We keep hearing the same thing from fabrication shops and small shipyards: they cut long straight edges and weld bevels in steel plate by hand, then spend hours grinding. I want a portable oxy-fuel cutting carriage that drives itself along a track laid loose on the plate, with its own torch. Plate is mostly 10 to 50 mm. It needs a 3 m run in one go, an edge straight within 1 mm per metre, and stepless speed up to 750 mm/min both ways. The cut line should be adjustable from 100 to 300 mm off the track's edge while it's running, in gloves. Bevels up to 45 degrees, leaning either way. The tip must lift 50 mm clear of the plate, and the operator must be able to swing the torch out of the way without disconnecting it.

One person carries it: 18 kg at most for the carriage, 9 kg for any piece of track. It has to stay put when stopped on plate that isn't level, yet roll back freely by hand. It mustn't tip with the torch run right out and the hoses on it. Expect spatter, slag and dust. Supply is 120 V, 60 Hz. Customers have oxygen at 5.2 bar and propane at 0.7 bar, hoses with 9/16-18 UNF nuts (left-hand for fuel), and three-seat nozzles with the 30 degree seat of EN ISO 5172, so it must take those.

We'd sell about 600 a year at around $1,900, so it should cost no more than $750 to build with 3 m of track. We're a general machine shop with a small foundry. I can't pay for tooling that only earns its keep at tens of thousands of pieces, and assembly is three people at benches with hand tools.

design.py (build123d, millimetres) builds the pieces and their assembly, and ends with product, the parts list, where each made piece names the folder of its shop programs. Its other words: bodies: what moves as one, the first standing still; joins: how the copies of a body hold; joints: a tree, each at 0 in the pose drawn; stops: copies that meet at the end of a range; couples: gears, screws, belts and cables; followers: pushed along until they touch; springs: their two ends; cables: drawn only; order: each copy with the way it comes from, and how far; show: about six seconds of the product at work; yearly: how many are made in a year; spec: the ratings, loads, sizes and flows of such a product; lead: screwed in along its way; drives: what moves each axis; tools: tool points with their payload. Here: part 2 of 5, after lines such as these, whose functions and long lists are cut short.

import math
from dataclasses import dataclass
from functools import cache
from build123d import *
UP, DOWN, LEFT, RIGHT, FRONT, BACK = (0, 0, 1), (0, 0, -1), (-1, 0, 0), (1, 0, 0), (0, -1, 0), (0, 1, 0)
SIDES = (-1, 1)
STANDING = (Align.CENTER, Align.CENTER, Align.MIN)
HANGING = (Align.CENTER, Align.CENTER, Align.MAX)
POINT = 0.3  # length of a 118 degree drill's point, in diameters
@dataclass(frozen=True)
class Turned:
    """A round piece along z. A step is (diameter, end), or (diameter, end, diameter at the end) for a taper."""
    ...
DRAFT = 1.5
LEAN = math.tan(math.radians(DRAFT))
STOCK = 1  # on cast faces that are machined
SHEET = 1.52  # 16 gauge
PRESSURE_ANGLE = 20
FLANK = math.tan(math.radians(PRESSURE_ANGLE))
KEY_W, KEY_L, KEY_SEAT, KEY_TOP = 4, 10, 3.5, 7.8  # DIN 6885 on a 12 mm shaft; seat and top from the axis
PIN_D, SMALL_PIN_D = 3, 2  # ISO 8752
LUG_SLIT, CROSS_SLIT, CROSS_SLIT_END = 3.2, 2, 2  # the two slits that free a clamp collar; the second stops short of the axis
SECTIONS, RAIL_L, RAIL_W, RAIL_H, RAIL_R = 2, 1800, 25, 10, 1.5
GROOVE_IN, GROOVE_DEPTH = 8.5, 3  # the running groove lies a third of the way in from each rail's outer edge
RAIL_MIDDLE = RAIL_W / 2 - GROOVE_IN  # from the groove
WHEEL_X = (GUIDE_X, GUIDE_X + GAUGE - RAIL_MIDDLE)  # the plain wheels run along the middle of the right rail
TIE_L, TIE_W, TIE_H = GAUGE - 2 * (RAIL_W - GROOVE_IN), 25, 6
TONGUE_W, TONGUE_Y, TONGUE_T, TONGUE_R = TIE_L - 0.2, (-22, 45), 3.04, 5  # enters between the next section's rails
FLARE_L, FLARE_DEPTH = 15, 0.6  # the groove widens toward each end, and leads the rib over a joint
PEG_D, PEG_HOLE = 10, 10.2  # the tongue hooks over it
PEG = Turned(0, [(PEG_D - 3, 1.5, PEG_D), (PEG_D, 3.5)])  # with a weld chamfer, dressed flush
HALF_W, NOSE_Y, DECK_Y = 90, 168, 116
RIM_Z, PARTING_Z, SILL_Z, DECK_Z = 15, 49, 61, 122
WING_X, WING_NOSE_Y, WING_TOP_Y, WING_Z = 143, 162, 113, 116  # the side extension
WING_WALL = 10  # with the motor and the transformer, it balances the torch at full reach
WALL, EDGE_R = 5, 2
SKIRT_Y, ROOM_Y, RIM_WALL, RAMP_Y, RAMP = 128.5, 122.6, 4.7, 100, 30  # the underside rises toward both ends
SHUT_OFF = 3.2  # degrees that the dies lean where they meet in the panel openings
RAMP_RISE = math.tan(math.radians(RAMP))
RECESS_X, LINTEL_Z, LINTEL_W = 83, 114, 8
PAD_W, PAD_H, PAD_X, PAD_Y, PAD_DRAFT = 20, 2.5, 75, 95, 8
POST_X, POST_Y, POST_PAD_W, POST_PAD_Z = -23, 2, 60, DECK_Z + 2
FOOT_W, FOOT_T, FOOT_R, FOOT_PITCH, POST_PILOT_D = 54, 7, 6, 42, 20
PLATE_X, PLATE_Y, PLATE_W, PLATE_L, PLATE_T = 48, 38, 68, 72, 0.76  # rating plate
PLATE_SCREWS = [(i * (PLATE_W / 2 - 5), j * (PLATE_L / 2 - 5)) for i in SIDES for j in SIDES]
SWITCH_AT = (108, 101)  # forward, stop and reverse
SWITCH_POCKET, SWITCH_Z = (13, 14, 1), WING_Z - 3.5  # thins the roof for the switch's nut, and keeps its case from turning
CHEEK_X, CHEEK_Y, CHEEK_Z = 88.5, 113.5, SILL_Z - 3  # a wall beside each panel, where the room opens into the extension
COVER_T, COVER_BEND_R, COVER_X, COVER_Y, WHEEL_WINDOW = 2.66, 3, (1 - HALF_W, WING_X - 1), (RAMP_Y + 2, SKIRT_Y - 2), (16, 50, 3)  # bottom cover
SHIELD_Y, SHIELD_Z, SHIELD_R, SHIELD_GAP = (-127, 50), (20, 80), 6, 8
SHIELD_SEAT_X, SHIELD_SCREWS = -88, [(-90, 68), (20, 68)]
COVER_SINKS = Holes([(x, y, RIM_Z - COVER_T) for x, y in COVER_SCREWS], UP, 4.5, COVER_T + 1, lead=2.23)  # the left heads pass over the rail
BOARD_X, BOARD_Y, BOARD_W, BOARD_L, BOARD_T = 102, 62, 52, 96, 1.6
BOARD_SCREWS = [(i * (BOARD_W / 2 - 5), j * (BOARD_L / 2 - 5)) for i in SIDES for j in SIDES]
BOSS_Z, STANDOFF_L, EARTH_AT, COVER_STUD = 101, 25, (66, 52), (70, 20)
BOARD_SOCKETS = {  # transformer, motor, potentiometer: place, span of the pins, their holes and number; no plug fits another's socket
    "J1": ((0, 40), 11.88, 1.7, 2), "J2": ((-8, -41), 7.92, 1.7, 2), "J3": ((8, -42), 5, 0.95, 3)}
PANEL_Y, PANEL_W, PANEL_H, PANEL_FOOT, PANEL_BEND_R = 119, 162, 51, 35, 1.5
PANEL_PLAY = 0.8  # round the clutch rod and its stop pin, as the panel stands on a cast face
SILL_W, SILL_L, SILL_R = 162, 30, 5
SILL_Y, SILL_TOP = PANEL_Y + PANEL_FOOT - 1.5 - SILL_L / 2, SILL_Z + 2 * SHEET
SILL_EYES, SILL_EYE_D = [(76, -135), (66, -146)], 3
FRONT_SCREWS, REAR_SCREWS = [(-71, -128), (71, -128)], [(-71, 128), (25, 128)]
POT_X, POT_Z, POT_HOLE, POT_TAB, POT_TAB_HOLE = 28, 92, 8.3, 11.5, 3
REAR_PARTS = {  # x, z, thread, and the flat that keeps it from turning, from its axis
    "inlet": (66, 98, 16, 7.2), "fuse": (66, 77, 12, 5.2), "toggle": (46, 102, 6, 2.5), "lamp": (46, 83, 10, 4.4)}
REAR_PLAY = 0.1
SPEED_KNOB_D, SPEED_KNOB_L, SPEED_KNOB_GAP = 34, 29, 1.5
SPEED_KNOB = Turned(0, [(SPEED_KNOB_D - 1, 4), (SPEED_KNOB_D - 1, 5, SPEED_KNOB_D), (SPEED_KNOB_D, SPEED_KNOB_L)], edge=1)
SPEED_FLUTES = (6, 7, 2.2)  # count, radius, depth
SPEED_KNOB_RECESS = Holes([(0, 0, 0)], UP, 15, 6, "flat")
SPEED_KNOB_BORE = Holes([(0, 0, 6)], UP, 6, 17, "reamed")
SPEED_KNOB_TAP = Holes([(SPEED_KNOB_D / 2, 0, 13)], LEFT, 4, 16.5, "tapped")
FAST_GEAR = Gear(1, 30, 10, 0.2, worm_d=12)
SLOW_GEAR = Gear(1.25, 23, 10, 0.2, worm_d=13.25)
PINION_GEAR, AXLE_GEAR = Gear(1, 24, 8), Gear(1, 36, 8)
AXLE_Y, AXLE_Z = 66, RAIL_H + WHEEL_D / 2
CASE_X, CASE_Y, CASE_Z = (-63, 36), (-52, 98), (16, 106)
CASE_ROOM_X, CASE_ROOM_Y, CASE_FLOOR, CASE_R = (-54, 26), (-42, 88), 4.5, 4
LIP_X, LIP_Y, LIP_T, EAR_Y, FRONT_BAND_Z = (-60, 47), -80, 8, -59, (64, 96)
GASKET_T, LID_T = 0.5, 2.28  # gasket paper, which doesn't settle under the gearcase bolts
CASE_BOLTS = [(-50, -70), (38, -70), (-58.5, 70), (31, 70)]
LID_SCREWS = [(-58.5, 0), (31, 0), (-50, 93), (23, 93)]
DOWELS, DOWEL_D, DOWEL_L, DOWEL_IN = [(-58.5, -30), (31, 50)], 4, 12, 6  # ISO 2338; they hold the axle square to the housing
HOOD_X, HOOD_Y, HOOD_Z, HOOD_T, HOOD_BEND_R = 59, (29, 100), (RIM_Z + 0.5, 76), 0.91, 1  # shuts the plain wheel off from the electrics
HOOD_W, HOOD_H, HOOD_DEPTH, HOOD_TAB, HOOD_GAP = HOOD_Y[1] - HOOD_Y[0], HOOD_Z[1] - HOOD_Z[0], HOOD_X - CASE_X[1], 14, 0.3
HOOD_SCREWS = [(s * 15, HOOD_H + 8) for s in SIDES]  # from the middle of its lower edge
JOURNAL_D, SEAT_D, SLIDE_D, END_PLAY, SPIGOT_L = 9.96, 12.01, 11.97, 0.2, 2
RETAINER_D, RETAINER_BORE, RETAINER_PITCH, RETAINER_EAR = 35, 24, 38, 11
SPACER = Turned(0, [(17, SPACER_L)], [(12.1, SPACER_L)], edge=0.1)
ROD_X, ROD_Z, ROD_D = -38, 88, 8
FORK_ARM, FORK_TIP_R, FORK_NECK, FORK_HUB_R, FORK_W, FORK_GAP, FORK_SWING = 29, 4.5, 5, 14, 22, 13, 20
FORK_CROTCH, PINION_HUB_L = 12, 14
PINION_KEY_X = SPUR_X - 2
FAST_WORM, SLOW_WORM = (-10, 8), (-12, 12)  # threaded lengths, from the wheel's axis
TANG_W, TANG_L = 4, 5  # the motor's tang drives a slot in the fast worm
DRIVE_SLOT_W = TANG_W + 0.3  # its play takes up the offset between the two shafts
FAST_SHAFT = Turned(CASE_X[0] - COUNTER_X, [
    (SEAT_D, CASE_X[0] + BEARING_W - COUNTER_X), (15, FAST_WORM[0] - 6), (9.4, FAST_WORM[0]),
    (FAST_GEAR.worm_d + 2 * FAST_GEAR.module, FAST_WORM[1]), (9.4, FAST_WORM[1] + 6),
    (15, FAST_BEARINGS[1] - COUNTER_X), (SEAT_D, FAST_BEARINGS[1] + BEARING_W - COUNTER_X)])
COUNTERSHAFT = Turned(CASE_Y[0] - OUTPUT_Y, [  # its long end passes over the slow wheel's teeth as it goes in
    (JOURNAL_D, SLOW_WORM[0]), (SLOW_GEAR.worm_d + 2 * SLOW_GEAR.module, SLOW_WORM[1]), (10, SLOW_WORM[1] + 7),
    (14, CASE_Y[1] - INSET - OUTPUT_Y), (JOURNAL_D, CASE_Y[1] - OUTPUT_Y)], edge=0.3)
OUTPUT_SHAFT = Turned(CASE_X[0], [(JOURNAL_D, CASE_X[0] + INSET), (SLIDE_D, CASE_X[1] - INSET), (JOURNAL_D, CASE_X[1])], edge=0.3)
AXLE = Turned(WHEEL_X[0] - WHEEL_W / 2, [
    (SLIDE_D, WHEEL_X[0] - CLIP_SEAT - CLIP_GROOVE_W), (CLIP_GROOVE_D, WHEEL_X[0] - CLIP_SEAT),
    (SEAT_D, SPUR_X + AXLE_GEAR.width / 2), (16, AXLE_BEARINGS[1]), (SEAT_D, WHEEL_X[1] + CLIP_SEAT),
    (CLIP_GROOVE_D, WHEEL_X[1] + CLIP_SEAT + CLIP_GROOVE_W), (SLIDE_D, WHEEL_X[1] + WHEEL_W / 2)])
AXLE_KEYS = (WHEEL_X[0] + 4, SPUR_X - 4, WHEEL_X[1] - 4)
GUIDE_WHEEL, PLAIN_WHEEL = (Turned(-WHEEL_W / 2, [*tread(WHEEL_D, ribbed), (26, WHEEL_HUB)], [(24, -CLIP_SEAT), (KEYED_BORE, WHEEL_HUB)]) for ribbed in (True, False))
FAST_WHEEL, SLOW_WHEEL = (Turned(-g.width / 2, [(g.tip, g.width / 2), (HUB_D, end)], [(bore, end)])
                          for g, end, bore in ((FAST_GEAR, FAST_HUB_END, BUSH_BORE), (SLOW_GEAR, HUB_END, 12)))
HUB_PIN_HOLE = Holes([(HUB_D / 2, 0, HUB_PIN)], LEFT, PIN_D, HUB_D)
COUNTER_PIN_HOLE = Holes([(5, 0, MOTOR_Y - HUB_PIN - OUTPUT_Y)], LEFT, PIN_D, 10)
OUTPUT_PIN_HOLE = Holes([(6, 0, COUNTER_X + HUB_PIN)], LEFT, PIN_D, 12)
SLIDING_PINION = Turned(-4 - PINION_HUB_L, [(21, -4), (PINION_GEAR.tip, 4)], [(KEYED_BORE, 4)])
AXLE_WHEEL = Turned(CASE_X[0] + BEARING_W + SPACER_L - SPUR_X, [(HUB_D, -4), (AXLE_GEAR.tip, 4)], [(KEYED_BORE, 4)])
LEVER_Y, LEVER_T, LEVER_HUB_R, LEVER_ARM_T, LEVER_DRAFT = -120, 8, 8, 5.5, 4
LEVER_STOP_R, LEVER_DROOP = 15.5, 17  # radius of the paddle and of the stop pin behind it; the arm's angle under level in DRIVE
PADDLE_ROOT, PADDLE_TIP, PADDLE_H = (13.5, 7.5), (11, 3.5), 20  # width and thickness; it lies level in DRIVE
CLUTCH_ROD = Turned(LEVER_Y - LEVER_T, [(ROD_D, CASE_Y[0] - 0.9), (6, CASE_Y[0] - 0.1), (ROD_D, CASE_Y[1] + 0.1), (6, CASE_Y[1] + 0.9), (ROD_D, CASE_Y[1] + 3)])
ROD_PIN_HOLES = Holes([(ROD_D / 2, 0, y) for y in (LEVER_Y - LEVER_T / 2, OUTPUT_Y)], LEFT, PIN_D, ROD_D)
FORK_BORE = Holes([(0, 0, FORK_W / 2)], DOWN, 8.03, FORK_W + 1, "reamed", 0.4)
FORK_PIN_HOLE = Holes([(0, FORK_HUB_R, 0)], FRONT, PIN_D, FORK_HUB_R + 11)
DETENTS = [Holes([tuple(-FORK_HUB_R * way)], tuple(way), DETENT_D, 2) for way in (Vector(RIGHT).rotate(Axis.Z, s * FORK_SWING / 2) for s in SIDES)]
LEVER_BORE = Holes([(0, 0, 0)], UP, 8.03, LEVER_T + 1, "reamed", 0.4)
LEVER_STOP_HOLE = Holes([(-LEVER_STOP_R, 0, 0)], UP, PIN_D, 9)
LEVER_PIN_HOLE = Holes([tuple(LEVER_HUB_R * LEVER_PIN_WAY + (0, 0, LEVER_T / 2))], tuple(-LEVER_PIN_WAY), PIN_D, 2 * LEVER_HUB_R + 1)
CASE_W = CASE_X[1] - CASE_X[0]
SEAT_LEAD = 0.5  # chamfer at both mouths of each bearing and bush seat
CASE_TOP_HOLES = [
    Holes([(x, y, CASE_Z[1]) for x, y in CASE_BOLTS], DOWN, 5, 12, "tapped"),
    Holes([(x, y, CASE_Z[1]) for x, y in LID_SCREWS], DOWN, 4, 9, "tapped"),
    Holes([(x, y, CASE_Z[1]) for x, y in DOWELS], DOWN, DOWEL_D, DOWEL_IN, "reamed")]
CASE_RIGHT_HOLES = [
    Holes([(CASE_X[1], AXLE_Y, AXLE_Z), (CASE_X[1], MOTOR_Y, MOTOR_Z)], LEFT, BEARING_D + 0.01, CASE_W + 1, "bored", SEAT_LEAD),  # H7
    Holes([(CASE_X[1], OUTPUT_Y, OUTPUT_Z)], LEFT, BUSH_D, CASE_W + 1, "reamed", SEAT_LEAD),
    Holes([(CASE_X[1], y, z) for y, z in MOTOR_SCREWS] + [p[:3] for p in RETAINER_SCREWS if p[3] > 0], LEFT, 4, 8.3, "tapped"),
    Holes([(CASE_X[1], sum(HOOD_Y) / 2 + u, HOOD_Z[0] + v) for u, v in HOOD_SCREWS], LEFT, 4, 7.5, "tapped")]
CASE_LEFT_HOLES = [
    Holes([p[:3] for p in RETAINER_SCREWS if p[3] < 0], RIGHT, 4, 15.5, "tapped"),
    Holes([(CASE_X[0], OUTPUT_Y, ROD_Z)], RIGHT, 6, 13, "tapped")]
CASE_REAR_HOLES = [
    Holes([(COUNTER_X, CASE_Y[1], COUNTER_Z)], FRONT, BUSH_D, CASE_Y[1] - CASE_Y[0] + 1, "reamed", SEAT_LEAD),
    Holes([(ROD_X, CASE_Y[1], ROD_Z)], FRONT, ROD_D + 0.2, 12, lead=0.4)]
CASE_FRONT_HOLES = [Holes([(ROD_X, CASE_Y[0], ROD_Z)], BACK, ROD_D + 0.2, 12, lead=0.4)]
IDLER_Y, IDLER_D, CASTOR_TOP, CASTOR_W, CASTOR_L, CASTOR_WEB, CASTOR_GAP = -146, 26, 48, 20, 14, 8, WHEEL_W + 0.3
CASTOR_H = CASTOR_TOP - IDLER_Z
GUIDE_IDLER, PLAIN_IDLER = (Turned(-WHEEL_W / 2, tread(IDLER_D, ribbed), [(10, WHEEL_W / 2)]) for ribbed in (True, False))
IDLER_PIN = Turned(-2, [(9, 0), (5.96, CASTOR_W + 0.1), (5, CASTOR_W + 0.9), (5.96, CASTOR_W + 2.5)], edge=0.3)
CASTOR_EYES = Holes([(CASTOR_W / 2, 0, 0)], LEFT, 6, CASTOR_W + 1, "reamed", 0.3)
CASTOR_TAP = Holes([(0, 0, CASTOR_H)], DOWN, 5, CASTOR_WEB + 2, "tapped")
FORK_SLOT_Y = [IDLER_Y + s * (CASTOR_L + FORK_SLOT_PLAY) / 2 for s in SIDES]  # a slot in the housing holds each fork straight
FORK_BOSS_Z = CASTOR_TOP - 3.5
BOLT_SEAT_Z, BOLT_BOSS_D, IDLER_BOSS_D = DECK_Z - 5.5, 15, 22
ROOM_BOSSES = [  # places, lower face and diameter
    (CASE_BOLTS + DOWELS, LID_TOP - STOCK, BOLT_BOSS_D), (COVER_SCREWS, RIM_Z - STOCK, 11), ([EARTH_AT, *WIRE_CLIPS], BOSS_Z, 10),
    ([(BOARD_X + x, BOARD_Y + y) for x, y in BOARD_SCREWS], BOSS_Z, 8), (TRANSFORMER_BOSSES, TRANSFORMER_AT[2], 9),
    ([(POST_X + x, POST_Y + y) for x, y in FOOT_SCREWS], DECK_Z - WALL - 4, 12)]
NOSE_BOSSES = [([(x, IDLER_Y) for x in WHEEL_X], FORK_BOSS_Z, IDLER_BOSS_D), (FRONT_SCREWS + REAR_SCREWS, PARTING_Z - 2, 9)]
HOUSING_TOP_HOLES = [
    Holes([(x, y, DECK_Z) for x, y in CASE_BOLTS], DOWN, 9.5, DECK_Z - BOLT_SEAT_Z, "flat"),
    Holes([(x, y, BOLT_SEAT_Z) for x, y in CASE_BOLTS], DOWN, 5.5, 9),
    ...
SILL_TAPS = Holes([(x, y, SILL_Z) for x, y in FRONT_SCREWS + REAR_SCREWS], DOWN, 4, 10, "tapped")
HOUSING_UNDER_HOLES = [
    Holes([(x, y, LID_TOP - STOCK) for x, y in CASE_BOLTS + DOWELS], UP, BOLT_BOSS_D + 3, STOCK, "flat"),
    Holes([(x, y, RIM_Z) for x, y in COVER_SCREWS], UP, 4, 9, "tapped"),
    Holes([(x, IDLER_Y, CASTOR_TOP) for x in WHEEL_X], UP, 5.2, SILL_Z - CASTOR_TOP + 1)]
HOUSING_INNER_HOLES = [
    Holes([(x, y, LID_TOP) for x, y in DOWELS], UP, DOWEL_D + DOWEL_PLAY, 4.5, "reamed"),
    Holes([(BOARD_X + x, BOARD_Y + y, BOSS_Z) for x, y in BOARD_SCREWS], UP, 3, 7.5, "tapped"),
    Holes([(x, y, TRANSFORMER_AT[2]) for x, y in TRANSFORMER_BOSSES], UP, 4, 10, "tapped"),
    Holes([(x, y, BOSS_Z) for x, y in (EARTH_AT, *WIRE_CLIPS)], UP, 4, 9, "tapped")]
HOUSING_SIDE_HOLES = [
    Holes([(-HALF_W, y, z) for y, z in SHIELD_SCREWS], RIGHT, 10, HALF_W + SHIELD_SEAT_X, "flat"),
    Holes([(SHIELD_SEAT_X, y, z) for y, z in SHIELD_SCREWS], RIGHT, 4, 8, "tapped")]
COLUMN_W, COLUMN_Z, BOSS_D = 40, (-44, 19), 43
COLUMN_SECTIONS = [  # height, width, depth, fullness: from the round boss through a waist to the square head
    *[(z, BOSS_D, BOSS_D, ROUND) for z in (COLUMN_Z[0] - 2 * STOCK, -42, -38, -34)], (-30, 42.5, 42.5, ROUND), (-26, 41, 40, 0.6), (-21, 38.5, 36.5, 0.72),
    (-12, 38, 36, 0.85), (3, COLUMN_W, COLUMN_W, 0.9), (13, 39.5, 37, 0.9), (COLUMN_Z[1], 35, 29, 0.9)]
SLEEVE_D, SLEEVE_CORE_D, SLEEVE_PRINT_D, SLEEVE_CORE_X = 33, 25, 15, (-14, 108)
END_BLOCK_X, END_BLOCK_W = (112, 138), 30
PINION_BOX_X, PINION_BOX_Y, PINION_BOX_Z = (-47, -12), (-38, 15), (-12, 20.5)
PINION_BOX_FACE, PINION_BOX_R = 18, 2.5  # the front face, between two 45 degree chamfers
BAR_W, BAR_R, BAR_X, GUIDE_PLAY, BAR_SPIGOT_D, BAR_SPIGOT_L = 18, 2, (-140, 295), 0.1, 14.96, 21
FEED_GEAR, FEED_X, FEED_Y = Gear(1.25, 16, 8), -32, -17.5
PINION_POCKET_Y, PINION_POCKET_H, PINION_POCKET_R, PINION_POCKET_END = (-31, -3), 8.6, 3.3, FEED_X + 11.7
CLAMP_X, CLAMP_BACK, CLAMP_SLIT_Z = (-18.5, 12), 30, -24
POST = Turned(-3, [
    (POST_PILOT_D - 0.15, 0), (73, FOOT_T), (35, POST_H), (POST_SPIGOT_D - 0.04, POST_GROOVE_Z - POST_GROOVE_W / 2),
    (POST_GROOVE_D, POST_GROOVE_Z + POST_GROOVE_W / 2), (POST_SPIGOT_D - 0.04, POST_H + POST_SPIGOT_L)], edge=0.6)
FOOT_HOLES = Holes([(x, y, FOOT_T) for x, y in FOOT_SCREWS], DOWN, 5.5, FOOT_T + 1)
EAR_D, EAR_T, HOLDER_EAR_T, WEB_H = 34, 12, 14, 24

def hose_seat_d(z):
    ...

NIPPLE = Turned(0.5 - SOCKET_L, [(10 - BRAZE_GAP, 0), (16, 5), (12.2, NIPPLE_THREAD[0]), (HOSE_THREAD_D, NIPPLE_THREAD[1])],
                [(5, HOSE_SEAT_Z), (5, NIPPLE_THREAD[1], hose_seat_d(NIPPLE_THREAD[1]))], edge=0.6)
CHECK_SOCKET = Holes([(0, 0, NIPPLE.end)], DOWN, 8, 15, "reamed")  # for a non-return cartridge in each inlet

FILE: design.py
BALL_PLUNGER_S = 1  # stroke; the nose stands out as far
BALL_PLUNGER_SLOT = 1  # screwdriver slot's width; 0 with a hexagon socket
BALL_PLUNGER_HEX = 0  # hexagon socket across flats; 0 with a slot
BALL_PLUNGER_DEEP = 1.2  # depth of the slot or socket
POTENTIOMETER_D = 24  # body diameter
POTENTIOMETER_DEPTH = 10  # body depth behind the panel
POTENTIOMETER_BUSH = 8  # bush thread, major diameter
POTENTIOMETER_BUSH_L = 8  # bush length from the panel's back
POTENTIOMETER_SHAFT = 6  # shaft diameter
POTENTIOMETER_LEN = 25  # shaft's end from the panel's back
POTENTIOMETER_FLATS = []  # flat on a D shaft: thickness left, length
POTENTIOMETER_SPLINES = []  # teeth round a splined, split shaft
POTENTIOMETER_SPLINE_L = 0  # length of the splines and the split
POTENTIOMETER_NUT = 11  # nut across flats
POTENTIOMETER_PANEL = 2  # panel thickness for which the nut is drawn
POTENTIOMETER_TAB_Y = 11.5  # locating tab, from the shaft's axis along x
POTENTIOMETER_LUG = 7.5  # lug spacing
POTENTIOMETER_REACH = 22  # lug ends from the shaft's axis
POTENTIOMETER_REAR_LUGS = []  # x of the built-in switch's lugs
HEXAGON_STANDOFF_MALE_M = 3  # both threads, major diameter
HEXAGON_STANDOFF_MALE_PITCH = 0.5  # thread pitch
HEXAGON_STANDOFF_MALE_L = STANDOFF_L  # length of the hexagon, the height that it gives
HEXAGON_STANDOFF_MALE_STUD = 6  # stud length
HEXAGON_STANDOFF_MALE_AF = 5.5  # width across flats
HEXAGON_STANDOFF_MALE_DEPTH = 6  # female thread depth
RING_TERMINAL_HOLE = 4.3  # hole in the ring
RING_TERMINAL_B = 8  # ring's outer diameter
RING_TERMINAL_T = 0.75  # ring thickness
RING_TERMINAL_F = 7  # from the stud's axis to the sleeve
RING_TERMINAL_H = 10  # sleeve length
RING_TERMINAL_BARREL = 3.3  # barrel's outer diameter; its bore is BARREL - 2 T
RING_TERMINAL_BARRELL = 4.8  # barrel length
RING_TERMINAL_SLEEVE = 4.3  # sleeve diameter before crimping
CLIP_D = 5  # diameter of the cable or bundle that it holds
CLIP_W = 10  # width of the band
CLIP_T = 1.2  # thickness of the band
CLIP_BEND = 1  # inner radius of the upper leg's bend
CLIP_HOLE = 4.4  # screw hole
CLIP_HX = 10.5  # from the cable's axis to the screw
CLIP_END = 15.5  # from the cable's axis to the legs' end
GIB_D = 5  # thread, major diameter
GIB_L = 5  # length with the tip
GIB_PITCH = 0.8  # thread pitch, coarse
GIB_KEY = 2.5  # hexagon socket, across flats
GIB_SOCKET = 2  # socket depth
GIB_TIP = 2.4  # tip diameter
GIB_OUT = 1.2  # how far the tip stands out
GIB_IN = 1.1  # how deep the tip sits in the screw

# ---------------------------------------------------------------- bought electrics, hoses and wires
HOSE_D, LEAD_D, WIRE_D, LOCK_WASHER_T, STUD_WASHER_T = 11.5, 6.5, 1.8, 0.9, 0.8
HOSE_NUT_Z, HOSE_NUT_H = 10, 13  # from the nipple's collar
HOSE_TAIL = Turned(14.5, [(hose_seat_d(14.5), 17.5, hose_seat_d(17.5)), (12, NIPPLE.end + 3), (9, 24), (13.5, 39)], [(5, 39)])
CHECK_BALL_D, CHECK_SEAT_D, CHECK_SEAT_Z, CHECK_LIFT = 4.5, 3.5, 11, 2.5
CHECK_BODY = Turned(NIPPLE.end - CHECK_SOCKET.depth, [(CHECK_SOCKET.d + 0.02, 14)], [(6.6, 9.5), (6.6, CHECK_SEAT_Z, CHECK_SEAT_D), (CHECK_SEAT_D, 14)], edge=0.2)
CHECK_BALL_Z = CHECK_SEAT_Z - math.sqrt(CHECK_BALL_D ** 2 - CHECK_SEAT_D ** 2) / 2 - CHECK_LIFT
LUG_L, TOGGLE_PIVOT, TOGGLE_SWING, LEAD_CONNECTOR_L, HARNESS_PLUG_H = 4.5, 6.9, 25, 38, 14
INLET, INLET_LUGS = Turned(-7.5, [(16, -2.5), (19, 0), (16, 11.5)]), [(0, -3.8), (-3.3, 1.9), (3.3, 1.9)]  # live, earth, neutral
FUSE_HOLDER, FUSE_LUGS = Turned(-24, [(11, -8), (12, SHEET), (15, 4), (12, 11)]), [(0, 3), (-3, -2)]
LAMP, LAMP_LUGS = Turned(-14, [(10, SHEET), (12, 3.5), (9, 6, 6)]), [(0, 2.5), (0, -2.5)]
TOGGLE, TOGGLE_LUGS = Turned(-9.7, [(6, 9)]), [(0, 0), (0, -4.7)]
REVERSER_LUGS = {(side, row): (2.4 * side, 4.7 * row) for side in SIDES for row in (-1, 0, 1)}
MAINS_PLUG = Turned(-46, [(9, -34, 11), (11, -20, 21), (21, 0, 24)])
EXTENSION_SOCKET = Turned(0, [(30, 14), (31, 40), (24, 44), (22, 52)], edge=1.5)
SOCKET_SCREWS, CORD_CLAMP_SCREWS = [(s * 7, 29) for s in SIDES], [(s * 9, 47.5) for s in SIDES]  # across it and along it
PLUG_AT, PLUG_WAY = (-39, -133, 128), (0.2, -0.79, -0.58)  # the plug hangs over the deck's edge
LIGHTER_D, LIGHTER_HOOD = 2.5, ((98, 125.5), (-73, -54), 17)  # the operator's flint lighter, which lies on the side extension
LIGHTER = [  # corners of its wire: x, y, height, bend radius
    (104, -59, 0, 0), (96, -40, 0, 8), (94, -22, 0, 3), (93, -20, 19, 3), (93, -8, 19, 3), (94, -6, 0, 3),
    (99, 93, 0, 11), (123, 93, 0.5, 11), (123, 69, 1.5, 11), (99, 69, 3, 11), (99, 93, 3.5, 11), (123, 93, 4.5, 11),
    (127, -4, 0, 3), (126, -6, 17, 3), (126, -18, 17, 3), (127, -20, 0, 3), (126, -76, 0, 6), (95, -76, 0, 6), (95, -56, 0, 0)]


# ================================================================ shared features
def aim(at, z, x=None):
    """The place whose z axis, and x axis if given, point those ways."""
    return Plane(origin=at, x_dir=x, z_dir=z).location


def outline(points, plane=Plane.XY):
    with BuildSketch(plane) as sketch:
        with BuildLine():
            Polyline(*points, close=True)
        make_face()
    return sketch.sketch


def turn(profile, mode=Mode.ADD):
    revolve(outline(profile.corners() + profile.corners(inside=True)[::-1], Plane.XZ), Axis.Z, mode=mode)


def drill(*groups):
    """Cuts these holes in the part that is being built. Threads are plain, at the major diameter."""
    for holes in groups:
        r, (pilot_d, pilot_depth) = holes.d / 2, holes.pilot
        point = 0 if holes.kind in ("flat", "bored") else POINT * pilot_d
        corners = [(0, 0), (r + holes.lead, 0), (r, holes.lead_depth), (r, holes.depth), (pilot_d / 2, holes.depth), (pilot_d / 2, pilot_depth), (0, pilot_depth + point)]
        cutter = revolve(outline(list(dict.fromkeys(corners)), Plane.XZ), Axis.Z, mode=Mode.PRIVATE)
        with Locations(*[aim(at, holes.way) for at in holes.at]):
            add(cutter, mode=Mode.SUBTRACT)


def block(x, y, z, mode=Mode.ADD):
    """A box between two values along each axis."""
    with Locations((sum(x) / 2, sum(y) / 2, sum(z) / 2)):
        Box(abs(x[1] - x[0]), abs(y[1] - y[0]), abs(z[1] - z[0]), mode=mode)


def cast_block(x, y, z, radius):
    """A block with rounded edges and draft both ways from the parting at y = 0."""
    with BuildPart() as lump:
        for reach in y:
            with BuildSketch(Plane.XZ):
                with Locations((sum(x) / 2, sum(z) / 2)):
                    RectangleRounded(x[1] - x[0], z[1] - z[0], radius + 1.5)
            extrude(amount=-reach, taper=DRAFT)
        for reach, end in zip(y, (0, -1)):
            if abs(reach) > 2 * radius:
                fillet(lump.faces().sort_by(Axis.Y)[end].edges(), radius)
    return lump.part


def cast_ear(x, y):
    """A round ear about an axis along y, with draft both ways from y = 0."""
    for reach in y:
        with Locations(aim((x, 0, 0), (0, reach, 0))):
            Cone(EAR_D / 2, EAR_D / 2 - abs(reach) * LEAN, abs(reach), align=STANDING)


def gear_outline(gear):
    """Involute teeth, the first on +x."""
    pitch_r, tip_r, root_r = gear.d / 2, gear.tip / 2 + 0.05, gear.d / 2 - 1.25 * gear.module
    base_r = pitch_r * math.cos(math.radians(PRESSURE_ANGLE))
    foot_r = max(base_r, root_r)

    def involute(r):
        angle = math.acos(min(base_r / r, 1))
        return math.tan(angle) - angle

    def flank(tooth, side, r):
        angle = math.tau * tooth / gear.teeth + side * ((gear.pitch / 2 - gear.backlash) / gear.d + involute(pitch_r) - involute(r))
        return r * math.cos(angle), r * math.sin(angle)

    with BuildSketch() as sketch:
        with BuildLine():
            for k in range(gear.teeth):
                for side in SIDES:
                    ThreePointArc(*(flank(k, side, r) for r in (foot_r, pitch_r, tip_r)))
                    if foot_r > root_r:
                        Line(flank(k, side, root_r), flank(k, side, foot_r))
                Line(flank(k, -1, tip_r), flank(k, 1, tip_r))
                Line(flank(k, 1, root_r), flank(k + 1, -1, root_r))
        make_face()
    return sketch.face()


def hob(gear):
    """Cuts teeth in the blank that is being built; the middle of their width is z = 0."""
    twist = math.degrees(gear.width * math.tan(math.radians(gear.helix)) / (gear.d / 2))
    face = Pos(0, 0, -gear.width / 2) * Rot(0, 0, -twist / 2) * gear_outline(gear)
    gaps = Face(Wire.make_circle(gear.tip, Plane.XY.offset(-gear.width / 2)), [face.outer_wire()])
    if twist:
        add(Solid.extrude_linear_with_rotation(gaps, (0, 0, -gear.width / 2), (0, 0, gear.width), twist), mode=Mode.SUBTRACT)
    else:
        extrude(gaps, gear.width, dir=UP, mode=Mode.SUBTRACT)


def rack_gap(module, backlash):
    """A gap of the basic rack: (along the rack, over the pitch line)."""
    half = math.pi * module / 4 + backlash / 2
    return [(side * (half + h * FLANK), h) for side, h in ((-1, -1.25 * module), (1, -1.25 * module), (1, 1.2 * module), (-1, 1.2 * module))]


def cut_worm(gear, span):
    """Cuts the right-hand worm for this wheel; a gap lies on +x at z = 0."""
    radius = gear.worm_d / 2
    section = outline([(radius + h, z) for z, h in rack_gap(gear.module, 0)], Plane.XZ)
    one_turn = sweep(section, Edge.make_helix(gear.pitch, gear.pitch, radius), is_frenet=True, mode=Mode.PRIVATE)
    for k in range(math.floor(span[0] / gear.pitch - 0.4), math.ceil(span[1] / gear.pitch + 0.4)):
        add(Pos(0, 0, k * gear.pitch) * one_turn, mode=Mode.SUBTRACT)


def key_seat(z):
    with BuildSketch(Plane.YZ.offset(KEY_SEAT)) as sketch:
        with Locations((0, z)):
            SlotOverall(KEY_L, KEY_W, rotation=90)
    return sketch.sketch


def cut_keyway(profile, width=KEY_W):
    block((0, KEY_TOP), (-width / 2, width / 2), (profile.start, profile.end), Mode.SUBTRACT)


def hexagon(across):
    with BuildSketch() as sketch:
        RegularPolygon(across / 2, 6, major_radius=False)
    return sketch.sketch


def fluted(d, count, radius, depth):
    with BuildSketch() as sketch:
        Circle(d / 2 + 0.2)
        with PolarLocations(d / 2 + radius - depth, count, 180 / count):
            Circle(radius, mode=Mode.SUBTRACT)
    return sketch.sketch


def trim_to(shape, z):
    """Mills away all that lies outside this outline between two heights."""
    waste = Face(Wire.make_circle(60), [shape.face().outer_wire()])
    extrude(Pos(0, 0, z[0]) * waste, z[1] - z[0], dir=UP, mode=Mode.SUBTRACT)


def make_turned(profile):
    with BuildPart() as piece:
        turn(profile)
    return piece.part


def make_flat(shape, thickness):
    with BuildPart() as piece:
        extrude(shape, thickness, dir=UP)
    return piece.part


def make_tube(d, bore, length):
    with BuildPart() as tube:
        Cylinder(d / 2, length, align=STANDING)
        Hole(bore / 2)
    return tube.part


def make_spring(spring):
    return make_tube(spring["outer"], spring["outer"] - 2 * spring["wire"], spring["fitted_length"])


def pierce(places, d):
    with Locations(*places):
        Circle(d / 2, mode=Mode.SUBTRACT)


# ================================================================ track
def groove_section(depth):
    return outline([(-depth, RAIL_H), (0, RAIL_H - depth), (depth, RAIL_H)], Plane.XZ)


def make_rail():
    with BuildPart() as rail:
        with BuildSketch(Plane.XZ):
            with Locations((RAIL_MIDDLE, RAIL_H / 2)):
                RectangleRounded(RAIL_W, RAIL_H, RAIL_R)
        extrude(amount=RAIL_L / 2, both=True)
        extrude(groove_section(GROOVE_DEPTH), RAIL_L, both=True, mode=Mode.SUBTRACT)
        for end in SIDES:
            loft([Pos(0, end * (RAIL_L / 2 - back)) * groove_section(GROOVE_DEPTH + more) for back, more in ((FLARE_L, 0), (0, FLARE_DEPTH))],
                 ruled=True, mode=Mode.SUBTRACT)
    return rail.part


def make_tie():
    with BuildPart() as tie:
        Box(TIE_L, TIE_W, TIE_H, align=STANDING)
    return tie.part


def tongue_flat():
    with BuildSketch() as flat:
        with Locations((0, sum(TONGUE_Y) / 2)):
            RectangleRounded(TONGUE_W, TONGUE_Y[1] - TONGUE_Y[0], TONGUE_R)
        pierce([(0, TIE_W / 2)], PEG_HOLE)
    return flat.sketch


def make_tongue():
    return make_flat(tongue_flat(), TONGUE_T)


def make_peg():
    return make_turned(PEG)


# ================================================================ housing and its covers
def slab(side_view, x, base_z, radius=0, lean=LEAN):
    """A side view (y, z) drawn out between two x, which hold at base_z and lean in above it."""
    low, high = min(z for _, z in side_view), max(z for _, z in side_view)
    end_view = [(x[k] + way * (z - base_z) * lean, z) for k, way, z in ((0, 1, low), (1, -1, low), (1, -1, high), (0, 1, high))]
    with BuildPart() as solid:
        extrude(outline(side_view, Plane.YZ), 2 * NOSE_Y, both=True)
        extrude(outline(end_view, Plane.XZ), 2 * NOSE_Y, both=True, mode=Mode.INTERSECT)
        if radius:
            fillet([e for e in solid.edges() if e.center().Z > low + 0.1], radius)
    return solid.part


def both_ends(half):
    return half + [(-y, z) for y, z in reversed(half)]


def room_end(z):
    """(y, z) on the inner end wall, where the two dies also meet in the panel openings."""
    return ROOM_Y - (z - SILL_Z) * math.tan(math.radians(SHUT_OFF)), z


@cache
def housing_hollows():
    """All that the lower die forms: the room with its bosses, and the pockets under the noses."""
    low, roof, wing_roof = RIM_Z - STOCK, DECK_Z - WALL, WING_Z - WALL
    lintel_y, walls = room_end(LINTEL_Z)[0] - LINTEL_W, (RIM_WALL - HALF_W, HALF_W - RIM_WALL)
    lintel = [room_end(low), room_end(LINTEL_Z), (lintel_y, LINTEL_Z)]
    wing_slope = (WING_Z - SILL_Z) / (WING_NOSE_Y - WING_TOP_Y)

    def under_slope(y):
        return WING_Z - (y - WING_TOP_Y) * wing_slope - WALL * math.hypot(1, wing_slope)

    with BuildPart() as room:
        add(slab(both_ends([*lintel, (lintel_y - WALL, roof)]), walls, RIM_Z, EDGE_R))
        add(slab(both_ends([room_end(low), room_end(under_slope(ROOM_Y - 2)), (WING_TOP_Y - 2, wing_roof)]), (0, WING_X - WING_WALL), RIM_Z, EDGE_R))
        with BuildSketch(Plane.XY.offset(wing_roof)):
            with Locations(SWITCH_AT):
                RectangleRounded(*SWITCH_POCKET)
        extrude(amount=SWITCH_Z - wing_roof, taper=DRAFT)
        for end in SIDES:
            cheek = [(CHEEK_Y, CHEEK_Z), (SKIRT_Y, CHEEK_Z), (SKIRT_Y, wing_roof), (CHEEK_Y - (wing_roof - CHEEK_Z) * LEAN, wing_roof)]
            add(slab([(end * y, z) for y, z in cheek], (0, CHEEK_X), CHEEK_Z, lean=-LEAN), mode=Mode.SUBTRACT)
            add(slab([(end * y, z) for y, z in [*lintel[:2], (lintel_y - WALL, LINTEL_Z), (lintel_y - WALL, low)]], walls, RIM_Z))  # square corners round a panel
            for x, nose, far, near in (((WALL + 1 - HALF_W, HALF_W - WALL - 1), NOSE_Y - WALL, SILL_Z - WALL, SILL_Z - WALL),
                                       ((HALF_W, WING_X - WALL), WING_NOSE_Y - WALL, under_slope(WING_NOSE_Y - WALL), under_slope(SKIRT_Y + 1))):
                pocket = [(SKIRT_Y, PARTING_Z), (nose, PARTING_Z), (nose - (far - PARTING_Z) * LEAN, far), (SKIRT_Y + (near - PARTING_Z) * LEAN, near)]
                add(slab([(end * y, z) for y, z in pocket], x, PARTING_Z, EDGE_R))
        for places, z, d in ROOM_BOSSES:
            with Locations(*[(x, y, z) for x, y in places]):
                Cone(d / 2, d / 2 + (DECK_Z - z) * LEAN, DECK_Z - z, align=STANDING, mode=Mode.SUBTRACT)
    return room.part


@cache
def housing_casting():
    nose_lean, ramp_top = (SILL_Z - PARTING_Z) * LEAN, RIM_Z + (SKIRT_Y - RAMP_Y) * RAMP_RISE
    skirt = [(RAMP_Y - STOCK / RAMP_RISE, RIM_Z - STOCK), (SKIRT_Y - (PARTING_Z - ramp_top) * LEAN, ramp_top), (SKIRT_Y, PARTING_Z)]
    with BuildPart() as casting:
        add(slab(both_ends([(NOSE_Y, PARTING_Z), (NOSE_Y - nose_lean, SILL_Z - 1), (DECK_Y, DECK_Z)]), (-HALF_W, HALF_W), PARTING_Z, EDGE_R))
        add(slab(both_ends([(WING_NOSE_Y, PARTING_Z), (WING_NOSE_Y - nose_lean, SILL_Z), (WING_TOP_Y, WING_Z)]), (0, WING_X), PARTING_Z, EDGE_R))
        add(slab(both_ends(skirt), (-HALF_W, WING_X), PARTING_Z, lean=-LEAN))
        add(housing_hollows(), mode=Mode.SUBTRACT)
        for end in SIDES:  # the recess for a panel
            recess = [room_end(SILL_Z), (NOSE_Y + 1, SILL_Z), (NOSE_Y + 1, DECK_Z), room_end(DECK_Z)]
            add(slab([(end * y, z) for y, z in recess], (-RECESS_X, RECESS_X), SILL_Z, lean=-LEAN), mode=Mode.SUBTRACT)
        for places, z, d in NOSE_BOSSES:
            with Locations(*[(x, y, z) for x, y in places]):
                Cone(d / 2, d / 2 + (SILL_Z - 2 - z) * LEAN, SILL_Z - 2 - z, align=STANDING)
        with BuildSketch(Plane.XY.offset(DECK_Z)):
            with GridLocations(2 * PAD_X, 2 * PAD_Y, 2, 2):
                RectangleRounded(PAD_W, PAD_W, EDGE_R)
        extrude(amount=PAD_H, taper=PAD_DRAFT)
        with BuildSketch(Plane.XY.offset(DECK_Z)):
            with Locations((POST_X, POST_Y)):
                RectangleRounded(POST_PAD_W, POST_PAD_W, FOOT_R)
        extrude(amount=POST_PAD_Z + STOCK - DECK_Z, taper=PAD_DRAFT)
    return casting.part


def make_housing():
    with BuildPart() as housing:
        add(housing_casting())
        split(bisect_by=Plane.XY.offset(RIM_Z))
        with Locations((POST_X, POST_Y, POST_PAD_Z)):
            Box(POST_PAD_W, POST_PAD_W, STOCK, align=STANDING, mode=Mode.SUBTRACT)
        for x in WHEEL_X:
            block((x - IDLER_BOSS_D, x + IDLER_BOSS_D), FORK_SLOT_Y, (FORK_BOSS_Z, CASTOR_TOP), Mode.SUBTRACT)
        drill(*HOUSING_TOP_HOLES, SILL_TAPS, *HOUSING_UNDER_HOLES, *HOUSING_INNER_HOLES, *HOUSING_SIDE_HOLES)
    return housing.part


def control_holes():
    """Cut-outs of the control panel: in its face (x, z), and in its foot (x, y)."""
    with BuildSketch() as face:
        pierce_at = [((POT_X, POT_Z), POT_HOLE), ((POT_X + POT_TAB, POT_Z), POT_TAB_HOLE), ((ROD_X, ROD_Z), ROD_D + 2 * PANEL_PLAY)]
        for at, d in pierce_at:
            with Locations(at):
                Circle(d / 2)
        slack = math.degrees(PANEL_PLAY / LEVER_STOP_R)  # the slot's ends stop the clutch lever
        with BuildLine(mode=Mode.PRIVATE):
            swing = CenterArc((ROD_X, ROD_Z), LEVER_STOP_R, 180 + LEVER_DROOP + slack, FORK_SWING - 2 * slack)
        SlotArc(swing, PIN_D + 2 * PANEL_PLAY)
    return face.sketch, sill_holes()


def sill_holes():
    with BuildSketch() as foot:
        with Locations(*FRONT_SCREWS):
            Circle(4.5 / 2)
        with Locations(*[(x, IDLER_Y) for x in WHEEL_X]):
            Circle(5.5 / 2)
    return foot.sketch


def mains_holes():
    """Cut-outs of the mains panel, as for the control panel."""
    with BuildSketch() as face:
        for x, z, d, flat in REAR_PARTS.values():
            with Locations((x, z)):
                Circle(d / 2 + REAR_PLAY)
            with Locations((x, z - flat - REAR_PLAY)):
                Rectangle(d, d / 2 - flat + REAR_PLAY, align=(Align.CENTER, Align.MAX), mode=Mode.SUBTRACT)
    with BuildSketch() as foot:
        with Locations(*REAR_SCREWS):
            Circle(4.5 / 2)
    return face.sketch, foot.sketch


def make_panel(end, face_holes, foot_holes):
    """An angle that closes a recess and is screwed to its sill."""
    back, toe, top = PANEL_Y - SHEET, PANEL_Y + PANEL_FOOT, SILL_Z + PANEL_H
    corners = [(back, SILL_Z), (toe, SILL_Z), (toe, SILL_Z + SHEET), (PANEL_Y, SILL_Z + SHEET), (PANEL_Y, top), (back, top)]
    corners = [(end * y, z) for y, z in corners]
    with BuildPart() as panel:
        with BuildSketch(Plane.YZ) as section:
            add(outline(corners))
            for corner, radius in ((corners[0], PANEL_BEND_R + SHEET), (corners[3], PANEL_BEND_R)):
                fillet(section.vertices().sort_by_distance(corner)[0], radius)
        extrude(amount=PANEL_W / 2, both=True)
        extrude(Plane.XZ * face_holes, toe, both=True, mode=Mode.SUBTRACT)
        extrude(foot_holes, top, mode=Mode.SUBTRACT)
    return panel.part


def make_control_panel():
    return make_panel(-1, *control_holes())


def make_mains_panel():
    return make_panel(1, *mains_holes())


def sill_plate_flat():
    with BuildSketch() as flat:
        with Locations((0, -SILL_Y)):
            RectangleRounded(SILL_W, SILL_L, SILL_R)
        add(sill_holes(), mode=Mode.SUBTRACT)
        pierce(SILL_EYES, SILL_EYE_D)
    return flat.sketch


def make_sill_plate():
    return make_flat(sill_plate_flat(), SHEET)


def cover_holes():
    with BuildSketch() as holes:
        with Locations(*[(x, AXLE_Y) for x in WHEEL_X]):
            RectangleRounded(*WHEEL_WINDOW)
    return holes.sketch

def make_bottom_cover():
    (knee_y, tip_y), angle = COVER_Y, math.radians(RAMP)
    tip_z = RIM_Z + (tip_y - knee_y) * RAMP_RISE
    half = [(knee_y, RIM_Z), (tip_y, tip_z), (tip_y + COVER_T * math.sin(angle), tip_z - COVER_T * math.cos(angle)), (knee_y + COVER_T * math.tan(angle / 2), RIM_Z - COVER_T)]
    with BuildPart() as cover:
        with BuildSketch(Plane.YZ.offset(COVER_X[0])) as section:
            add(outline(both_ends(half)))
            for z, radius in ((RIM_Z, COVER_BEND_R), (RIM_Z - COVER_T, COVER_BEND_R + COVER_T)):
                fillet([v for v in section.vertices() if math.isclose(v.Y, z)], radius)
        extrude(amount=COVER_X[1] - COVER_X[0], dir=RIGHT)
        extrude(cover_holes(), RIM_Z, mode=Mode.SUBTRACT)
        drill(COVER_SINKS)
    return cover.part


def heat_shield_flat():
    with BuildSketch() as flat:
        with Locations((sum(SHIELD_Y) / 2, sum(SHIELD_Z) / 2)):
            RectangleRounded(SHIELD_Y[1] - SHIELD_Y[0], SHIELD_Z[1] - SHIELD_Z[0], SHIELD_R)
        pierce(SHIELD_SCREWS, 4.5)
    return flat.sketch


def make_heat_shield():
    return make_flat(heat_shield_flat(), SHEET)


def rating_plate_flat():
    with BuildSketch() as flat:
        RectangleRounded(PLATE_W, PLATE_L, EDGE_R)
        pierce(PLATE_SCREWS, 3.4)
    return flat.sketch


def make_rating_plate():
    return make_flat(rating_plate_flat(), PLATE_T)


def make_speed_knob():
    with BuildPart() as knob:
        turn(SPEED_KNOB)
        trim_to(fluted(SPEED_KNOB_D, *SPEED_FLUTES), SPEED_KNOB.span(2))
        drill(SPEED_KNOB_RECESS, SPEED_KNOB_BORE, SPEED_KNOB_TAP)
    return knob.part


def make_speed_board():
    with BuildPart() as board:
        with BuildSketch():
            Rectangle(BOARD_W, BOARD_L)
            pierce(BOARD_SCREWS, 3.2)
            for at, span, hole, pins in BOARD_SOCKETS.values():
                with Locations(at), GridLocations(span / (pins - 1), 1, pins, 1):
                    Circle(hole / 2, mode=Mode.SUBTRACT)
        extrude(amount=BOARD_T)
    return board.part


# ================================================================ drive
def gearcase_room():
    top = CASE_Z[1] + STOCK
    with BuildPart() as room:
        with BuildSketch(Plane.XY.offset(top)):
            with Locations((sum(CASE_ROOM_X) / 2, sum(CASE_ROOM_Y) / 2)):
                RectangleRounded(CASE_ROOM_X[1] - CASE_ROOM_X[0], CASE_ROOM_Y[1] - CASE_ROOM_Y[0], CASE_R + 2)
        extrude(amount=CASE_Z[0] + CASE_FLOOR - top, taper=DRAFT)
        fillet(room.faces().sort_by(Axis.Z)[0].edges(), 3)
    return room.part


@cache
def gearcase_casting():
    top, height = CASE_Z[1] + STOCK, CASE_Z[1] + STOCK - CASE_Z[0]
    grow = 2 * (STOCK + height * LEAN)
    with BuildPart() as casting:
        with BuildSketch(Plane.XY.offset(top)):
            with Locations((sum(CASE_X) / 2, sum(CASE_Y) / 2)):
                RectangleRounded(CASE_W + grow, CASE_Y[1] - CASE_Y[0] + grow, CASE_R + 2)
        extrude(amount=-height, taper=DRAFT)
        with BuildSketch(Plane.XY.offset(top)):  # the lip for the two front bolts
            with Locations((sum(LIP_X) / 2, (LIP_Y + CASE_ROOM_Y[0]) / 2)):
                RectangleRounded(LIP_X[1] - LIP_X[0], CASE_ROOM_Y[0] - LIP_Y - 2, CASE_R)
        extrude(amount=-LIP_T - STOCK, taper=DRAFT)
        add(gearcase_room(), mode=Mode.SUBTRACT)
    return casting.part


def seat_mouths():
    """Mouth, way in and diameter at the far end of each bearing and bush seat."""
    seats = (*CASE_RIGHT_HOLES[:2], CASE_REAR_HOLES[0])
    return [(Vector(at) + Vector(seat.way) * (seat.depth - 1), -Vector(seat.way), seat.d) for seat in seats for at in seat.at]


def make_gearcase():
    far = 200
    with BuildPart() as case:
        add(gearcase_casting())
        block((CASE_X[0], far), (-far, CASE_Y[1]), (0, CASE_Z[1]), Mode.INTERSECT)
        block((CASE_X[1], far), (EAR_Y, far), (0, far), Mode.SUBTRACT)
        block((-far, far), (-far, CASE_Y[0]), FRONT_BAND_Z, Mode.SUBTRACT)
        drill(*CASE_TOP_HOLES, *CASE_RIGHT_HOLES, *CASE_LEFT_HOLES, *CASE_REAR_HOLES, *CASE_FRONT_HOLES)
        for at, way, d in seat_mouths():
            with Locations(aim(at, way)):
                Cone(d / 2 + SEAT_LEAD, d / 2 - SEAT_LEAD, 2 * SEAT_LEAD, align=STANDING, mode=Mode.SUBTRACT)
    return case.part


def gearcase_lid_flat():
    with BuildSketch() as flat:
        add(outline([(CASE_X[0], LIP_Y), (LIP_X[1], LIP_Y), (LIP_X[1], EAR_Y), (CASE_X[1], EAR_Y), (CASE_X[1], CASE_Y[1]), (CASE_X[0], CASE_Y[1])]))
        fillet(flat.vertices(), CASE_R)
        pierce(CASE_BOLTS, 5.3)
        pierce(LID_SCREWS + DOWELS, 4.5)
    return flat.sketch


def make_gearcase_lid():
    return make_flat(gearcase_lid_flat(), LID_T)


def gasket_flat():
    with BuildSketch() as flat:
        add(gearcase_lid_flat())
        with Locations((sum(CASE_ROOM_X) / 2, sum(CASE_ROOM_Y) / 2)):
            RectangleRounded(CASE_ROOM_X[1] - CASE_ROOM_X[0], CASE_ROOM_Y[1] - CASE_ROOM_Y[0], CASE_R + 2, mode=Mode.SUBTRACT)
    return flat.sketch


def make_gasket():
    return make_flat(gasket_flat(), GASKET_T)


def make_wheel_hood():
    """A side wall with three flanges; the upper one ends in a tab that is screwed to the gearcase."""
    half, t, corner = HOOD_W / 2, HOOD_T, HOOD_T + HOOD_BEND_R
    reach, tab = HOOD_DEPTH - HOOD_GAP, HOOD_H + HOOD_TAB
    channel = both_ends([(half - t, t), (half - t, reach), (half, reach), (half, 0)])
    step = [(0, 0), (HOOD_H, 0), (HOOD_H, HOOD_DEPTH - t), (tab, HOOD_DEPTH - t), (tab, HOOD_DEPTH), (HOOD_H - t, HOOD_DEPTH), (HOOD_H - t, t), (0, t)]
    with BuildPart() as hood:
        with BuildSketch(Plane.XZ) as section:
            add(outline(channel))
            for k, radius in ((0, HOOD_BEND_R), (3, corner), (4, corner), (7, HOOD_BEND_R)):
                fillet(section.vertices().sort_by_distance(channel[k])[0], radius)
        extrude(amount=corner - HOOD_H)
        with BuildSketch(Plane.YZ) as section:
            add(outline(step))
            for k, radius in ((1, corner), (2, HOOD_BEND_R), (5, corner), (6, HOOD_BEND_R)):
                fillet(section.vertices().sort_by_distance(step[k])[0], radius)
        extrude(amount=half - corner, both=True)
        with Locations(*HOOD_SCREWS):
            Hole(4.5 / 2)
    return hood.part


def retainer_flat():
    with BuildSketch() as flat:
        Circle(RETAINER_D / 2)
        SlotCenterToCenter(RETAINER_PITCH, RETAINER_EAR)
        pierce([(0, 0)], RETAINER_BORE)
        pierce([(s * RETAINER_PITCH / 2, 0) for s in SIDES], 4.5)
    return flat.sketch


def make_bearing_retainer():
    return make_flat(retainer_flat(), SHEET)


def make_fast_worm():
    with BuildPart() as shaft:
        turn(FAST_SHAFT)
        cut_worm(FAST_GEAR, FAST_WORM)
        with Locations((0, 0, FAST_SHAFT.end)):
            Box(2 * SEAT_D, DRIVE_SLOT_W, TANG_L, align=HANGING, mode=Mode.SUBTRACT)
    return shaft.part


def make_slow_worm():
    with BuildPart() as shaft:
        turn(COUNTERSHAFT)
        cut_worm(SLOW_GEAR, SLOW_WORM)
        drill(COUNTER_PIN_HOLE)
    return shaft.part


def make_worm_wheel(blank, gear):
    with BuildPart() as wheel:
        turn(blank)
        hob(gear)  # helical teeth without a throat
        drill(HUB_PIN_HOLE)
    return wheel.part


def make_fast_worm_wheel():
    return make_worm_wheel(FAST_WHEEL, FAST_GEAR)


def make_slow_worm_wheel():
    return make_worm_wheel(SLOW_WHEEL, SLOW_GEAR)


def make_output_shaft():
    with BuildPart() as shaft:
        turn(OUTPUT_SHAFT)
        extrude(key_seat(PINION_KEY_X), KEY_W, mode=Mode.SUBTRACT)
        drill(OUTPUT_PIN_HOLE)
    return shaft.part


def make_sliding_pinion():
    with BuildPart() as pinion:
        turn(SLIDING_PINION)
        hob(PINION_GEAR)
        cut_keyway(SLIDING_PINION, KEY_W + GUIDE_PLAY)
    return pinion.part


def make_axle_gear():
    with BuildPart() as gear:
        turn(AXLE_WHEEL)
        hob(AXLE_GEAR)
        cut_keyway(AXLE_WHEEL)
    return gear.part


def make_axle():
    with BuildPart() as axle:
        turn(AXLE)
        for z in AXLE_KEYS:
            extrude(key_seat(z), KEY_W, mode=Mode.SUBTRACT)
    return axle.part


def make_drive_wheel(profile):
    with BuildPart() as wheel:
        turn(profile)
        cut_keyway(profile)
    return wheel.part


def make_guide_wheel():
    return make_drive_wheel(GUIDE_WHEEL)


def make_plain_wheel():
    return make_drive_wheel(PLAIN_WHEEL)


def make_axle_spacer():
    return make_turned(SPACER)


def make_clutch_rod():
    with BuildPart() as rod:
        turn(CLUTCH_ROD)
        drill(ROD_PIN_HOLES)
    return rod.part


def fork_outline():
    with BuildSketch() as sketch:
        Circle(FORK_HUB_R)
        Rectangle(FORK_NECK, FORK_ARM, align=(Align.CENTER, Align.MAX))
        with Locations((0, -FORK_ARM)):
            Circle(FORK_TIP_R)
        fillet([v for v in sketch.vertices() if math.isclose(abs(v.X), FORK_NECK / 2)], 5)
    return sketch.sketch


def make_clutch_fork():
    with BuildPart() as fork:
        extrude(fork_outline(), FORK_W / 2, both=True)
        block((-FORK_HUB_R, FORK_HUB_R), (-2 * FORK_ARM, -FORK_ARM + FORK_CROTCH), (-FORK_GAP / 2, FORK_GAP / 2), Mode.SUBTRACT)
        drill(FORK_BORE, FORK_PIN_HOLE, *DETENTS)
    return fork.part


@cache
def lever_casting():
    """A round hub, an arm that narrows from it, and a flat paddle that tapers toward the hand."""
    back = Plane.XY.offset(-STOCK)
    hub_r, end_r, reach = LEVER_HUB_R - 0.5, PADDLE_ROOT[1] / 2 - 1, LEVER_STOP_R + 2
    flank = Vector(BACK).rotate(Axis.Z, math.degrees(math.asin((hub_r - end_r) / reach)))  # square to the arm's side
    root, end = flank * hub_r, flank * end_r - (reach, 0)
    with BuildPart() as hub:
        with BuildSketch(back):
            Circle(LEVER_HUB_R)
        extrude(amount=LEVER_T + STOCK, taper=LEVER_DRAFT)
        fillet(hub.faces().sort_by(Axis.Z)[-1].edges(), EDGE_R)
    with BuildPart() as arm:
        with BuildSketch(back):
            with BuildLine():
                Polyline((end.X, -end.Y), (root.X, -root.Y), (root.X, root.Y), (end.X, end.Y))
                ThreePointArc((end.X, end.Y), (-reach - end_r, 0), (end.X, -end.Y))
            make_face()
        extrude(amount=LEVER_ARM_T + STOCK, taper=LEVER_DRAFT)
        fillet(arm.faces().sort_by(Axis.Z)[-1].edges(), 1.5)
    with BuildPart() as paddle:
        for z, (width, thickness) in ((-STOCK, PADDLE_ROOT), (PADDLE_H, PADDLE_TIP)):
            with BuildSketch(Plane.XY.offset(z)):
                with Locations((-LEVER_STOP_R, 0)):
                    RectangleRounded(width, thickness, 0.45 * thickness, rotation=-LEVER_DROOP)
        loft()
        fillet(paddle.faces().sort_by(Axis.Z)[-1].edges(), 1.2)
    with BuildPart() as casting:
        add([hub.part, arm.part, paddle.part])
    return casting.part


def make_clutch_lever():
    with BuildPart() as lever:
        add(lever_casting())
        split(bisect_by=Plane.XY)
        drill(LEVER_BORE, LEVER_STOP_HOLE, LEVER_PIN_HOLE)
    return lever.part


def castor_outline():
    with BuildSketch(Plane.YZ) as sketch:
        Circle(CASTOR_L / 2)
        Rectangle(CASTOR_L, CASTOR_H, align=(Align.CENTER, Align.MIN))
    return sketch.sketch


def make_idler_fork():
    with BuildPart() as fork:
        extrude(castor_outline(), CASTOR_W / 2, both=True)
        block((-CASTOR_GAP / 2, CASTOR_GAP / 2), (-CASTOR_L, CASTOR_L), (-CASTOR_L, CASTOR_H - CASTOR_WEB), Mode.SUBTRACT)
        drill(CASTOR_EYES, CASTOR_TAP)
    return fork.part


def make_guide_idler():
    return make_turned(GUIDE_IDLER)


def make_plain_idler():
    return make_turned(PLAIN_IDLER)


def make_idler_pin():
    return make_turned(IDLER_PIN)


# ================================================================ cross arm
def foot_outline():
    with BuildSketch() as sketch:
        RectangleRounded(FOOT_W, FOOT_W, FOOT_R)
    return sketch.sketch


def make_post():
    with BuildPart() as post:
        turn(POST)
        trim_to(foot_outline(), (0, FOOT_T))
        drill(FOOT_HOLES)
    return post.part


def sleeve_core(prints=0):
    """The sand core that relieves the sleeve between its two square guides."""
    (x0, x1), big, small = SLEEVE_CORE_X, SLEEVE_CORE_D / 2, SLEEVE_PRINT_D / 2
    left, right = PINION_BOX_X[0] - 3 * STOCK - prints, END_BLOCK_X[1] + prints
    with BuildPart() as core:
        revolve(outline([(left, 0), (right, 0), (right, small), (x1 + 3, small), (x1, big), (x0 + 3, big), (x0, small), (left, small)]), Axis.X)
    return core.part


def column_section(z, width, depth, fullness):
    """Four like curves, which leave the parting at y = 0 with draft."""
    a, b = width / 2, depth / 2
    with BuildSketch(Plane.XY.offset(z)) as section:
        with BuildLine():
            for i, j in ((1, 1), (-1, 1), (-1, -1), (1, -1)):
                Bezier((i * a, 0), (i * (a - fullness * b * LEAN), j * fullness * b), (i * fullness * a, j * b), (0, j * b))
        make_face()
    return section.sketch


def drafted_ends(z, reach):
    """A side view (y, z) whose top and bottom lean in both ways from y = 0."""
    low, high = z
    return outline([(0, low), (reach, low + reach * LEAN), (reach, high - reach * LEAN), (0, high), (-reach, high - reach * LEAN), (-reach, low + reach * LEAN)], Plane.YZ)


def column_casting():
    with BuildPart() as column:
        loft([column_section(*row) for row in COLUMN_SECTIONS])
        extrude(drafted_ends((COLUMN_Z[0] - 1.9 * STOCK, COLUMN_Z[1] - 0.1), BOSS_D), BOSS_D, both=True, mode=Mode.INTERSECT)
    return column.part


def pinion_box_casting():
    (left, right), (front, back), half = PINION_BOX_X, PINION_BOX_Y, PINION_BOX_FACE / 2
    left_y, right_y = front + FEED_X - half - left, front + right - FEED_X - half  # where the chamfers end
    plans = ([(left, 0), (left - left_y * LEAN, left_y), (FEED_X - half, front), (FEED_X + half, front), (right + right_y * LEAN, right_y), (right, 0)],
             [(left, 0), (right, 0), (right - back * LEAN, back), (left + back * LEAN, back)])
    with BuildPart() as box:
        for plan in plans:
            with BuildPart() as side:
                extrude(outline(plan), COLUMN_W, both=True)
                extrude(drafted_ends((PINION_BOX_Z[0] - 2 * STOCK, PINION_BOX_Z[1] + 2 * STOCK), COLUMN_W), -2 * left, both=True, mode=Mode.INTERSECT)
                fillet([e for e in side.edges() if abs(e.center().Y) > 1], PINION_BOX_R)
    return box.part


@cache
def sleeve_casting():
    with BuildPart() as casting:
        add(column_casting())
        add(cast_block(CLAMP_X, (-1, CLAMP_BACK), (COLUMN_Z[0] - 1.5 * STOCK, CLAMP_SLIT_Z + CROSS_SLIT - 0.5), 1))
        add(pinion_box_casting())
        add(cast_block(END_BLOCK_X, (-END_BLOCK_W / 2, END_BLOCK_W / 2), (-END_BLOCK_W / 2, END_BLOCK_W / 2), EDGE_R))
        revolve(outline([(0, 0), (END_BLOCK_X[0] + 12, 0), (END_BLOCK_X[0] + 12, END_BLOCK_W / 2 - 2), (END_BLOCK_X[0] + 1, SLEEVE_D / 2), (0, SLEEVE_D / 2)]), Axis.X)
        add(sleeve_core(), mode=Mode.SUBTRACT)
    return casting.part


def pinion_pocket():
    with BuildSketch(Plane.YZ.offset(PINION_POCKET_END)) as sketch:
        with Locations((sum(PINION_POCKET_Y) / 2, 0)):
            RectangleRounded(PINION_POCKET_Y[1] - PINION_POCKET_Y[0], PINION_POCKET_H, PINION_POCKET_R)
    return sketch.sketch
